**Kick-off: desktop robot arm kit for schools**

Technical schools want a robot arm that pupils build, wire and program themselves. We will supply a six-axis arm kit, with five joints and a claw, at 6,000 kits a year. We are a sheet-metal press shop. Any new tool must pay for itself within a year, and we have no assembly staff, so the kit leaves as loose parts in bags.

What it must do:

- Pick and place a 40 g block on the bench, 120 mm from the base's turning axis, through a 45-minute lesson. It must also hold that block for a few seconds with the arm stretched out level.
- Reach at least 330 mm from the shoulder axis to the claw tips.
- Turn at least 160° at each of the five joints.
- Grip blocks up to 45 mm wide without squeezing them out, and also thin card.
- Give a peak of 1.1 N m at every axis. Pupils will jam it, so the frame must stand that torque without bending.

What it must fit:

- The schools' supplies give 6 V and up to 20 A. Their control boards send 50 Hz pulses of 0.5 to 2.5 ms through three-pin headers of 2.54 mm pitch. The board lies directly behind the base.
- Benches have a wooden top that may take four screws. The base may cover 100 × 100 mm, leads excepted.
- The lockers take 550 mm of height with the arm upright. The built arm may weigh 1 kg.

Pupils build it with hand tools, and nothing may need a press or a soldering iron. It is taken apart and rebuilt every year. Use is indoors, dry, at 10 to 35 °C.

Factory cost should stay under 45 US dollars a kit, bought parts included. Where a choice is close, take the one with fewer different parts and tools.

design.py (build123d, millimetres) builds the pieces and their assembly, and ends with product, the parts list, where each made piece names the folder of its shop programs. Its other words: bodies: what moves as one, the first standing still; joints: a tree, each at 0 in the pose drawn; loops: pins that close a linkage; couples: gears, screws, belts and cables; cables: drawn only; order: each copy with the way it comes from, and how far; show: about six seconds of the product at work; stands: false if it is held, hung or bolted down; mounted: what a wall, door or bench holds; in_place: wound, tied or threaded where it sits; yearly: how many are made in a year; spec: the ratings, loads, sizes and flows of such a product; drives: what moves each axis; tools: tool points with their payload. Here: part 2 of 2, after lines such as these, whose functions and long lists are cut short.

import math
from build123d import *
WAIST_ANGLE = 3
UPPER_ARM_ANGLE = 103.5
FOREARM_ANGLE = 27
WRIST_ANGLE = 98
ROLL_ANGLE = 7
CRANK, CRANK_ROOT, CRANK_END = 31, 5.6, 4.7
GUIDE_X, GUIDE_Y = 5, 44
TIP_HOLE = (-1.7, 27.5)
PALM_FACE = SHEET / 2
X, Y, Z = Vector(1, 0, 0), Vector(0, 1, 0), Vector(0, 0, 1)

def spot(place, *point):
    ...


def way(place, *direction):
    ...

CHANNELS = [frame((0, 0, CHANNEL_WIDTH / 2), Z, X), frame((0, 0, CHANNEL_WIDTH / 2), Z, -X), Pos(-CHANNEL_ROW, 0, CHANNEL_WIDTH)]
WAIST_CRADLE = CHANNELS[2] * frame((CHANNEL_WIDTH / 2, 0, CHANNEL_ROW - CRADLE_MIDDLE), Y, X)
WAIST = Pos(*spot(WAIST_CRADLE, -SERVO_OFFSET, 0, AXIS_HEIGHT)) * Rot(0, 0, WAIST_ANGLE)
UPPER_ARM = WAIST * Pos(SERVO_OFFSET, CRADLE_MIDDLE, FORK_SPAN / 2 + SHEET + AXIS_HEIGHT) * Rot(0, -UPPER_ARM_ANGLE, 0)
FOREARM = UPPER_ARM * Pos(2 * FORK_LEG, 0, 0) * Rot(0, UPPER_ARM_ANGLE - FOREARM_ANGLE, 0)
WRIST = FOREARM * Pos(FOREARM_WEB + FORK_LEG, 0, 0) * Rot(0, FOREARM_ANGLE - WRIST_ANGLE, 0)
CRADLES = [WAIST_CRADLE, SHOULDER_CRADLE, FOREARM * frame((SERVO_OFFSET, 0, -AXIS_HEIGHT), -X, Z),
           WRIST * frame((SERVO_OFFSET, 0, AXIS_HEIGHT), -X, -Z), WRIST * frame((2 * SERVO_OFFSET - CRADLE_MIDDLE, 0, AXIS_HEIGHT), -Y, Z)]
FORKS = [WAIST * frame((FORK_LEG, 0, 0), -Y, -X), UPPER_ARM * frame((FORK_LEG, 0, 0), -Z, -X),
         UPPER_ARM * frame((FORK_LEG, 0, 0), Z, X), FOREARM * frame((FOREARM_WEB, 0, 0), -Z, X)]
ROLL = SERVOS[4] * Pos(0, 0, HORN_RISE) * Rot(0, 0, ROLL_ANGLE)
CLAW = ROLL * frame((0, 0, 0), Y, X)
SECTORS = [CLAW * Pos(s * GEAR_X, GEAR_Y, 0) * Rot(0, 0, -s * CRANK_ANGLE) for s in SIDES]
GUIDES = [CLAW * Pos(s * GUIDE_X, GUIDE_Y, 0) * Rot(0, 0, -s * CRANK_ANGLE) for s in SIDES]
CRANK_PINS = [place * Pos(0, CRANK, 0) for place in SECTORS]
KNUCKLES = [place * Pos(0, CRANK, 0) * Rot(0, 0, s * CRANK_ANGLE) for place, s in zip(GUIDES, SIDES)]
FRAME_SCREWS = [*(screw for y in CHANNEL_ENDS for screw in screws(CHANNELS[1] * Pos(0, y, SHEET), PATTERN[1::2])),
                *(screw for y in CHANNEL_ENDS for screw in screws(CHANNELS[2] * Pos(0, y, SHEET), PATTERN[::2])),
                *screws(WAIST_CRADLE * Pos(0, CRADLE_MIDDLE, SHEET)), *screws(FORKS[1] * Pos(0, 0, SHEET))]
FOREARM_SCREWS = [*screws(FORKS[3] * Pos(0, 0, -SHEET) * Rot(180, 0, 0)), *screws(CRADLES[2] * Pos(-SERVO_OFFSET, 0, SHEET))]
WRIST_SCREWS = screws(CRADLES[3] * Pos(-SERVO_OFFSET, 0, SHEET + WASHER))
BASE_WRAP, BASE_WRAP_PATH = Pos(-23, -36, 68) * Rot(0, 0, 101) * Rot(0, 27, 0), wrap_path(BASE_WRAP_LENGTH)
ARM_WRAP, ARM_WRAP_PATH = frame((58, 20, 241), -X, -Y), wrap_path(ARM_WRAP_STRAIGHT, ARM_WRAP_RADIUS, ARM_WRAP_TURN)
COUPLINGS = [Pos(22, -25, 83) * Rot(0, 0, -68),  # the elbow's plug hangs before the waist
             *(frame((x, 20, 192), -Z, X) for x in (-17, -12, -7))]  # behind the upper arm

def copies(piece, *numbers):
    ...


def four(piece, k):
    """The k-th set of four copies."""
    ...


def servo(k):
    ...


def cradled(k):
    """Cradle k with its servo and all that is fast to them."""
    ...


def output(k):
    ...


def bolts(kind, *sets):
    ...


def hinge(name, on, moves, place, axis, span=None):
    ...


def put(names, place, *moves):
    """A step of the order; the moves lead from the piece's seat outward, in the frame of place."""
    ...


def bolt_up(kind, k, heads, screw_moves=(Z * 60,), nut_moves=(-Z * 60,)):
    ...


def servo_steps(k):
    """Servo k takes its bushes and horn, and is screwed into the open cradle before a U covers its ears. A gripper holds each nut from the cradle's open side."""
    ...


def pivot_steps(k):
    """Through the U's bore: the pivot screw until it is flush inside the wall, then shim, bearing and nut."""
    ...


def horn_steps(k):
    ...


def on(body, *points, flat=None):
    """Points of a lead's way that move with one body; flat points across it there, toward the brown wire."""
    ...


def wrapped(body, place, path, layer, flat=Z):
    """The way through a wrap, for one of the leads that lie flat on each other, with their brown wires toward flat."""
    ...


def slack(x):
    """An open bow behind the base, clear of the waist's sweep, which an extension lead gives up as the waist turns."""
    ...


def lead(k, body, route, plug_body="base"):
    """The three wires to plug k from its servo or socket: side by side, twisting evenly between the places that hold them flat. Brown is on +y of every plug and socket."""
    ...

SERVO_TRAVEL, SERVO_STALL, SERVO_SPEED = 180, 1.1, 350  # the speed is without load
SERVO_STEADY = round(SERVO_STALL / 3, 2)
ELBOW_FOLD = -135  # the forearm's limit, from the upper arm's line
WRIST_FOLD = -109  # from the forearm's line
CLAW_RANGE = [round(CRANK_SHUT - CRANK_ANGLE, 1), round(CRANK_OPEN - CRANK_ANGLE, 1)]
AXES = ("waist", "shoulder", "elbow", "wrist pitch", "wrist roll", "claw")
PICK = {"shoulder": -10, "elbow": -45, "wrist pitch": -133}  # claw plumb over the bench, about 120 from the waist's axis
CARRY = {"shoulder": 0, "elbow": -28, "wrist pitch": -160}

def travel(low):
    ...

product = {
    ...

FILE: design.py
    # The arm wrap, hanging plugs and sockets float with their leads; each is listed with the nearest link
    "bodies": {
        "base": [*copies("Base channel", 1, 2, 3), *cradled(1), *bolts("Frame", 1, 2, 3)],
        "waist": ["Long U-1", "Bearing outer ring-1", *output(1), *four("Waist screw", 1), *cradled(2), "Plug-3", "Socket-1"],
        "upper arm": [*copies("Long U", 2, 3), *copies("Bearing outer ring", 2, 3), *bolts("Frame", 4), *output(2), *output(3), *four("Horn screw", 1), *four("Horn screw", 2),
                      *copies("Plug", 4, 5, 6), "Long socket-1", *copies("Socket", 2, 3)],
        "forearm": [*cradled(3), "L bracket-1", "Long U-4", *bolts("Forearm", 1, 2), "Bearing outer ring-4", *output(4), *four("Horn screw", 3), "Arm wrap-1"],
        "wrist": [*cradled(4), *cradled(5), *bolts("Wrist", 1), *four("Wrist washer", 1)],
        "palm": ["Palm-1", *output(5), *copies("Claw foot", 1, 2), *copies("Horn screw", 13, 14), *copies("Foot screw", 1, 2), *copies("Foot nut", 1, 2),
                 *servo(6), *copies("Ear bush", 21, 22, 23), *copies("Standoff", 1, 2, 3), *copies("Standoff screw", *range(1, 7)), "Idler screw-1", "Locknut-7", "Washer-7", "Long spacer-3"],
        "driven sector": ["Driven sector-1", *output(6), *copies("Sector screw", 1, 2)],
        "idler sector": ["Idler sector-1"],
        **{f"{side} guide": [*copies("Guide link", 2 * k - 1, 2 * k), *copies("Guide screw", k, k + 2), *copies("Locknut", k, k + 2), *copies("Washer", k, k + 2), f"Long spacer-{k}", f"Short spacer-{k}"]
           for k, side in ((1, "driven"), (2, "idler"))},
        **{f"{side} finger": [*copies("Finger plate", 2 * k - 1, 2 * k), f"Tip screw-{k}", f"Tip nut-{k}", f"Crank screw-{k}", f"Locknut-{k + 4}", f"Washer-{k + 4}"]
           for k, side in ((1, "driven"), (2, "idler"))},
    },
    "joints": [
        hinge("waist", "base", "waist", WAIST, Z, travel(-90 - WAIST_ANGLE)),
        hinge("shoulder", "waist", "upper arm", UPPER_ARM, -Y, travel(-UPPER_ARM_ANGLE)),
        hinge("elbow", "upper arm", "forearm", FOREARM, -Y, travel(ELBOW_FOLD + UPPER_ARM_ANGLE - FOREARM_ANGLE)),
        hinge("wrist pitch", "forearm", "wrist", WRIST, -Y, travel(WRIST_FOLD + FOREARM_ANGLE - WRIST_ANGLE)),
        hinge("wrist roll", "wrist", "palm", ROLL, Z, travel(-90 - ROLL_ANGLE)),
        hinge("claw", "palm", "driven sector", SECTORS[0], -Z, CLAW_RANGE),
        hinge("idler", "palm", "idler sector", SECTORS[1], -Z),
        *[hinge(f"{side} guide", "palm", f"{side} guide", place, Z) for side, place in zip(("driven", "idler"), GUIDES)],
        *[hinge(f"{side} finger", f"{side} sector", f"{side} finger", place, Z) for side, place in zip(("driven", "idler"), CRANK_PINS)],
    ],
    "loops": [{"between": [f"{side} guide", f"{side} finger"], "at": spot(place, 0, 0, 0), "axis": way(place, *Z)} for side, place in zip(("driven", "idler"), KNUCKLES)],
    "couples": [{"follows": "idler", "drive": "claw", "ratio": -1, "between": ["Idler sector-1", "Driven sector-1"]}],
    "drives": [{"joint": joint, "by": [f"Servo case-{k}", f"Servo output-{k}"], "rated": SERVO_STEADY, "peak": SERVO_STALL, "speed": SERVO_SPEED, "brake": False}
               for k, joint in enumerate(AXES, 1)],
    "tools": [{"on": "Palm-1", "at": spot(CLAW, 0, GUIDE_Y + CRANK + TIP_HOLE[1], PALM_FACE), "payload_kg": 0.04}],
    "stands": False,
    "mounted": copies("Base channel", 1, 2),  # by the owner's four screws in the corner bores of the lower flanges, driven through the bores above them
    # One rail: 6 V, 20 A from the owner's supply, for 6 x 2.5 = 15 A with all servos at stall. Its switch is the stop, and each of the six branches has a 3 A fuse,
    # the rating of its plugs and wires. Supply, fuses and controller are no part of the kit.
    # Each servo holds its own driver and potentiometer, fed by the brown and red wires of its lead; orange carries its 50 Hz pulse.
    # There is no brake, fan or other sensor: without power the arm sinks.
    # Servo        its own lead, 300 long    its extension
    # waist        Plug-1, way up to 245
    # shoulder     Plug-2, way up to 298
    # elbow        Plug-3, way up to 200     Socket-1 to Plug-7, 300 long, way up to 285
    # wrist pitch  Plug-4, way up to 245     Long socket-1 to Plug-8, 500 long, way up to 435
    # wrist roll   Plug-5, way up to 280     Socket-2 to Plug-9, 300 long, way up to 255
    # claw         Plug-6, way up to 295     Socket-3 to Plug-10, 300 long, way up to 250
    "cables": [
        *lead(1, "base", [*on("base", (2, -37, 55), (10, -46, 59), (8, -55, 66), (-5, -56, 68), (-20, -52, 68)),
                          *wrapped("base", BASE_WRAP, BASE_WRAP_PATH, 1.5), *on("base", (-38, 34, 37), (-41, 51, 32), (-48, 68, 12), (-54, 86, 2))]),
        *lead(2, "waist", [*on("waist", (32, -9, 112), (35, -20, 110), (34, -31, 102), (29, -40, 92)), *on("base", (19, -46, 85), (8, -50, 80), (-4, -52, 76), (-16, -48, 73)),
                           *wrapped("base", BASE_WRAP, BASE_WRAP_PATH, -0.5), *on("base", (-33, 34, 36), (-30, 47, 32), (-28, 52, 18), (-27, 57, 4))]),
        *lead(3, "forearm", [*on("forearm", (-33, -8, 199)), *on("upper arm", (-29, -3, 189), (-25, 7, 180), (-14, 12, 160), (-2, 14, 136), (6, 17, 117)),
                             *on("waist", (14, 16, 100), (16, 7, 92), (17, -6, 92), (18, -17, 89))], "waist"),  # close under the U's top leg, over the waist servo
        *lead(4, "wrist", [*on("wrist", (74, -28, 235), (63, -21, 234), (52, -14, 242), (46, -3, 251), (47, 7, 263), (54, 16, 265), (63, 18, 258)), *on("forearm", (66, 18, 248)),
                           *wrapped("forearm", ARM_WRAP, ARM_WRAP_PATH, -1, -Z)], "upper arm"),
        *lead(5, "wrist", [*on("wrist", (44, -53, 270), (42, -59, 262), (37, -56, 257), (36, -46, 257), (37, -34, 255), (38, -18, 250), (38, -4, 254), (39, 7, 261), (47, 20, 265), (61, 25, 261)),
                           *on("forearm", (68, 24, 249)), *wrapped("forearm", ARM_WRAP, ARM_WRAP_PATH, 0, -Z)], "upper arm"),
        *lead(6, "palm", [*on("palm", (22, 5, 329), (24, 5, 321), (33, 5, 318)), *on("wrist", (50, 5, 315)), *on("wrist", (59, 6, 307), (63, 11, 287), flat=X), *on("wrist", (68, 18, 268)),
                          *on("forearm", (72, 20, 250), (67, 20, 241)), *wrapped("forearm", ARM_WRAP, ARM_WRAP_PATH, 1, -Z)], "upper arm"),
        *lead(7, "waist", [*on("waist", (32, -55, 86), (26, -57, 91)), *on("base", (18, -56, 91), (7, -57, 87), (-5, -57, 84), (-18, -51, 79)),
                           *wrapped("base", BASE_WRAP, BASE_WRAP_PATH, 0.5), *on("base", (-35, 34, 39), (-36, 48, 33), (-37, 52, 18), (-38, 57, 4))], "base"),
        *lead(8, "upper arm", [*on("upper arm", (-19, 19, 157), (-25, 13, 155), (-26, 5, 162), (-20, -5, 173), (-8, -22, 178), (6, -39, 174), (13, -48, 169), (13, -55, 160), (2, -56, 137)),
                               *on("base", (-7, -56, 119), (-12, -54, 101), (-17, -45, 83)),
                               *wrapped("base", BASE_WRAP, BASE_WRAP_PATH, -1.5), *on("base", (-31, 35, 42), (-23, 49, 38), (-18, 54, 19), (-16, 57, 4))]),
        *lead(9, "upper arm", [*on("upper arm", (-9, 22, 146), (-2, 24, 124)), *on("waist", (0, 32, 104)), *slack(-5)]),
        *lead(10, "upper arm", [*on("upper arm", (-4, 22, 146), (4, 24, 125)), *on("waist", (6, 32, 105)), *slack(6)]),
    ],
    "order": [
        {"put": ["Base channel-1"]},
        put("Base channel-2", CHANNELS[1], Z * 30),
        *bolt_up("Frame", 1, FRAME_SCREWS),
        {"group": "waist", "steps": [{"put": ["Base channel-3"]}, put("Cradle-1", WAIST_CRADLE, Z * 70), *bolt_up("Frame", 3, FRAME_SCREWS, nut_moves=(-Z * 8, Y * 40)),
                                     *servo_steps(1), put("Long U-1", WAIST, X * 80), *pivot_steps(1), put("Centre screw-1", WAIST, Z * 30)]},
        put("@waist", WAIST, Z * 30),
        *bolt_up("Frame", 2, FRAME_SCREWS, nut_moves=(-Z * 8, -X * 40)),
        put("Cradle-2", WAIST, Z * 30),
        put(four("Waist screw", 1), WAIST, Z * 40),
        *servo_steps(2),
        {"group": "upper arm", "steps": [{"put": ["Long U-2"]}, put("Long U-3", FORKS[2], Z * 20), *bolt_up("Frame", 4, FRAME_SCREWS, (Z * 80,), (-Z * 80,))]},
        put("@upper arm", UPPER_ARM, X * 50),
        *pivot_steps(2), *horn_steps(2),
        {"group": "forearm", "steps": [{"put": ["Long U-4"]}, put("L bracket-1", FOREARM, -X * 30), *bolt_up("Forearm", 1, FOREARM_SCREWS, nut_moves=(-Z * 80,)),
                                       put("Cradle-3", FOREARM, Z * 40), *bolt_up("Forearm", 2, FOREARM_SCREWS), *servo_steps(3)]},
        put("@forearm", UPPER_ARM, X * 70),
        *pivot_steps(3), *horn_steps(3),
        {"group": "wrist", "steps": [{"put": ["Cradle-4"]}, put("Cradle-5", CRADLES[4], Z * 30),
                                     put(four("Wrist washer", 1), CRADLES[3], Z * 30), *bolt_up("Wrist", 1, WRIST_SCREWS),
                                     *servo_steps(5), put("Centre screw-5", ROLL, Z * 20), *servo_steps(4)]},
        put("@wrist", FOREARM, X * 70),
        *pivot_steps(4), *horn_steps(4),
        put(copies("Claw foot", 1, 2), ROLL, Z * 20),
        put(copies("Horn screw", 13, 14), ROLL, Z * 30),
        {"group": "claw", "steps": [
            {"put": [*servo(6), "Servo output-6"]},
            put(copies("Ear bush", 21, 22, 23), CLAW, Z * 30),
            put(copies("Standoff screw", 4, 5, 6), CLAW, -Z * 10, -Y * 40),
            put(copies("Standoff", 1, 2, 3), CLAW, Z * 30),  # run onto their screws, whose heads are held
            put("Palm-1", CLAW, Z * 20),
            put(copies("Standoff screw", 1, 2, 3), CLAW, Z * 20),
            put("Disc horn-6", CLAW, Z * 20),
            put("Claw centre screw-1", CLAW, Z * 20),
            put([*copies("Long spacer", 1, 2, 3), "Driven sector-1"], CLAW, Z * 20),
            put(copies("Sector screw", 1, 2), CLAW, Z * 20),
            put(["Idler sector-1", *copies("Guide link", 1, 3)], CLAW, Z * 20),
            put([*copies("Guide screw", 1, 2, 3, 4), *copies("Crank screw", 1, 2), "Idler screw-1"], CLAW, Z * 30),
            put(copies("Washer", *range(1, 8)), CLAW, -Z * 60),
            put(copies("Finger plate", 1, 4), CLAW, -Z * 60),
            put(copies("Finger plate", 2, 3), CLAW, -Z * 60),
            put(copies("Tip screw", 1, 2), CLAW, Z * 20),
            put([*copies("Tip nut", 1, 2), *copies("Short spacer", 1, 2)], CLAW, -Z * 60),
            put(copies("Guide link", 2, 4), CLAW, -Z * 60),
            put(copies("Locknut", *range(1, 8)), CLAW, -Z * 60)]},
        put("@claw", ROLL, Z * 30),
        put(copies("Foot screw", 1, 2), CLAW, -Z * 60),
        put(copies("Foot nut", 1, 2), CLAW, Z * 30),
        put(copies("Plug", 1, 2, 7, 8, 9, 10), Location(), Z * 10),
        put(copies("Plug", 4, 5, 6), Location(), Y * 40),
        put(["Long socket-1", *copies("Socket", 2, 3)], COUPLINGS[1], X * 12, Y * 40),
        put("Plug-3", COUPLINGS[0], X * 60),
        put("Socket-1", COUPLINGS[0], X * 40),
        {"put": ["Base wrap-1", "Arm wrap-1"], "in_place": "wound"},
    ],
    "show": [
        {"move": {"waist": -40, **CARRY, "claw": CLAW_RANGE[1]}, "seconds": 1.4},
        {"move": PICK, "seconds": 0.6},
        {"move": {"claw": -35}, "seconds": 0.5},
        {"move": CARRY, "seconds": 0.6},
        {"move": {"waist": 55, "wrist roll": 80}, "seconds": 1.1},
        {"move": PICK, "seconds": 0.6},
        {"move": {"claw": CLAW_RANGE[1]}, "seconds": 0.4},
        {"move": {joint: 0 for joint in AXES}, "seconds": 1.4},
    ],
    "spec": {"grams": 785, "volts": 6,
             "loads": [{"joint": joint, "newton_metres": SERVO_STALL} for joint in AXES]},
}
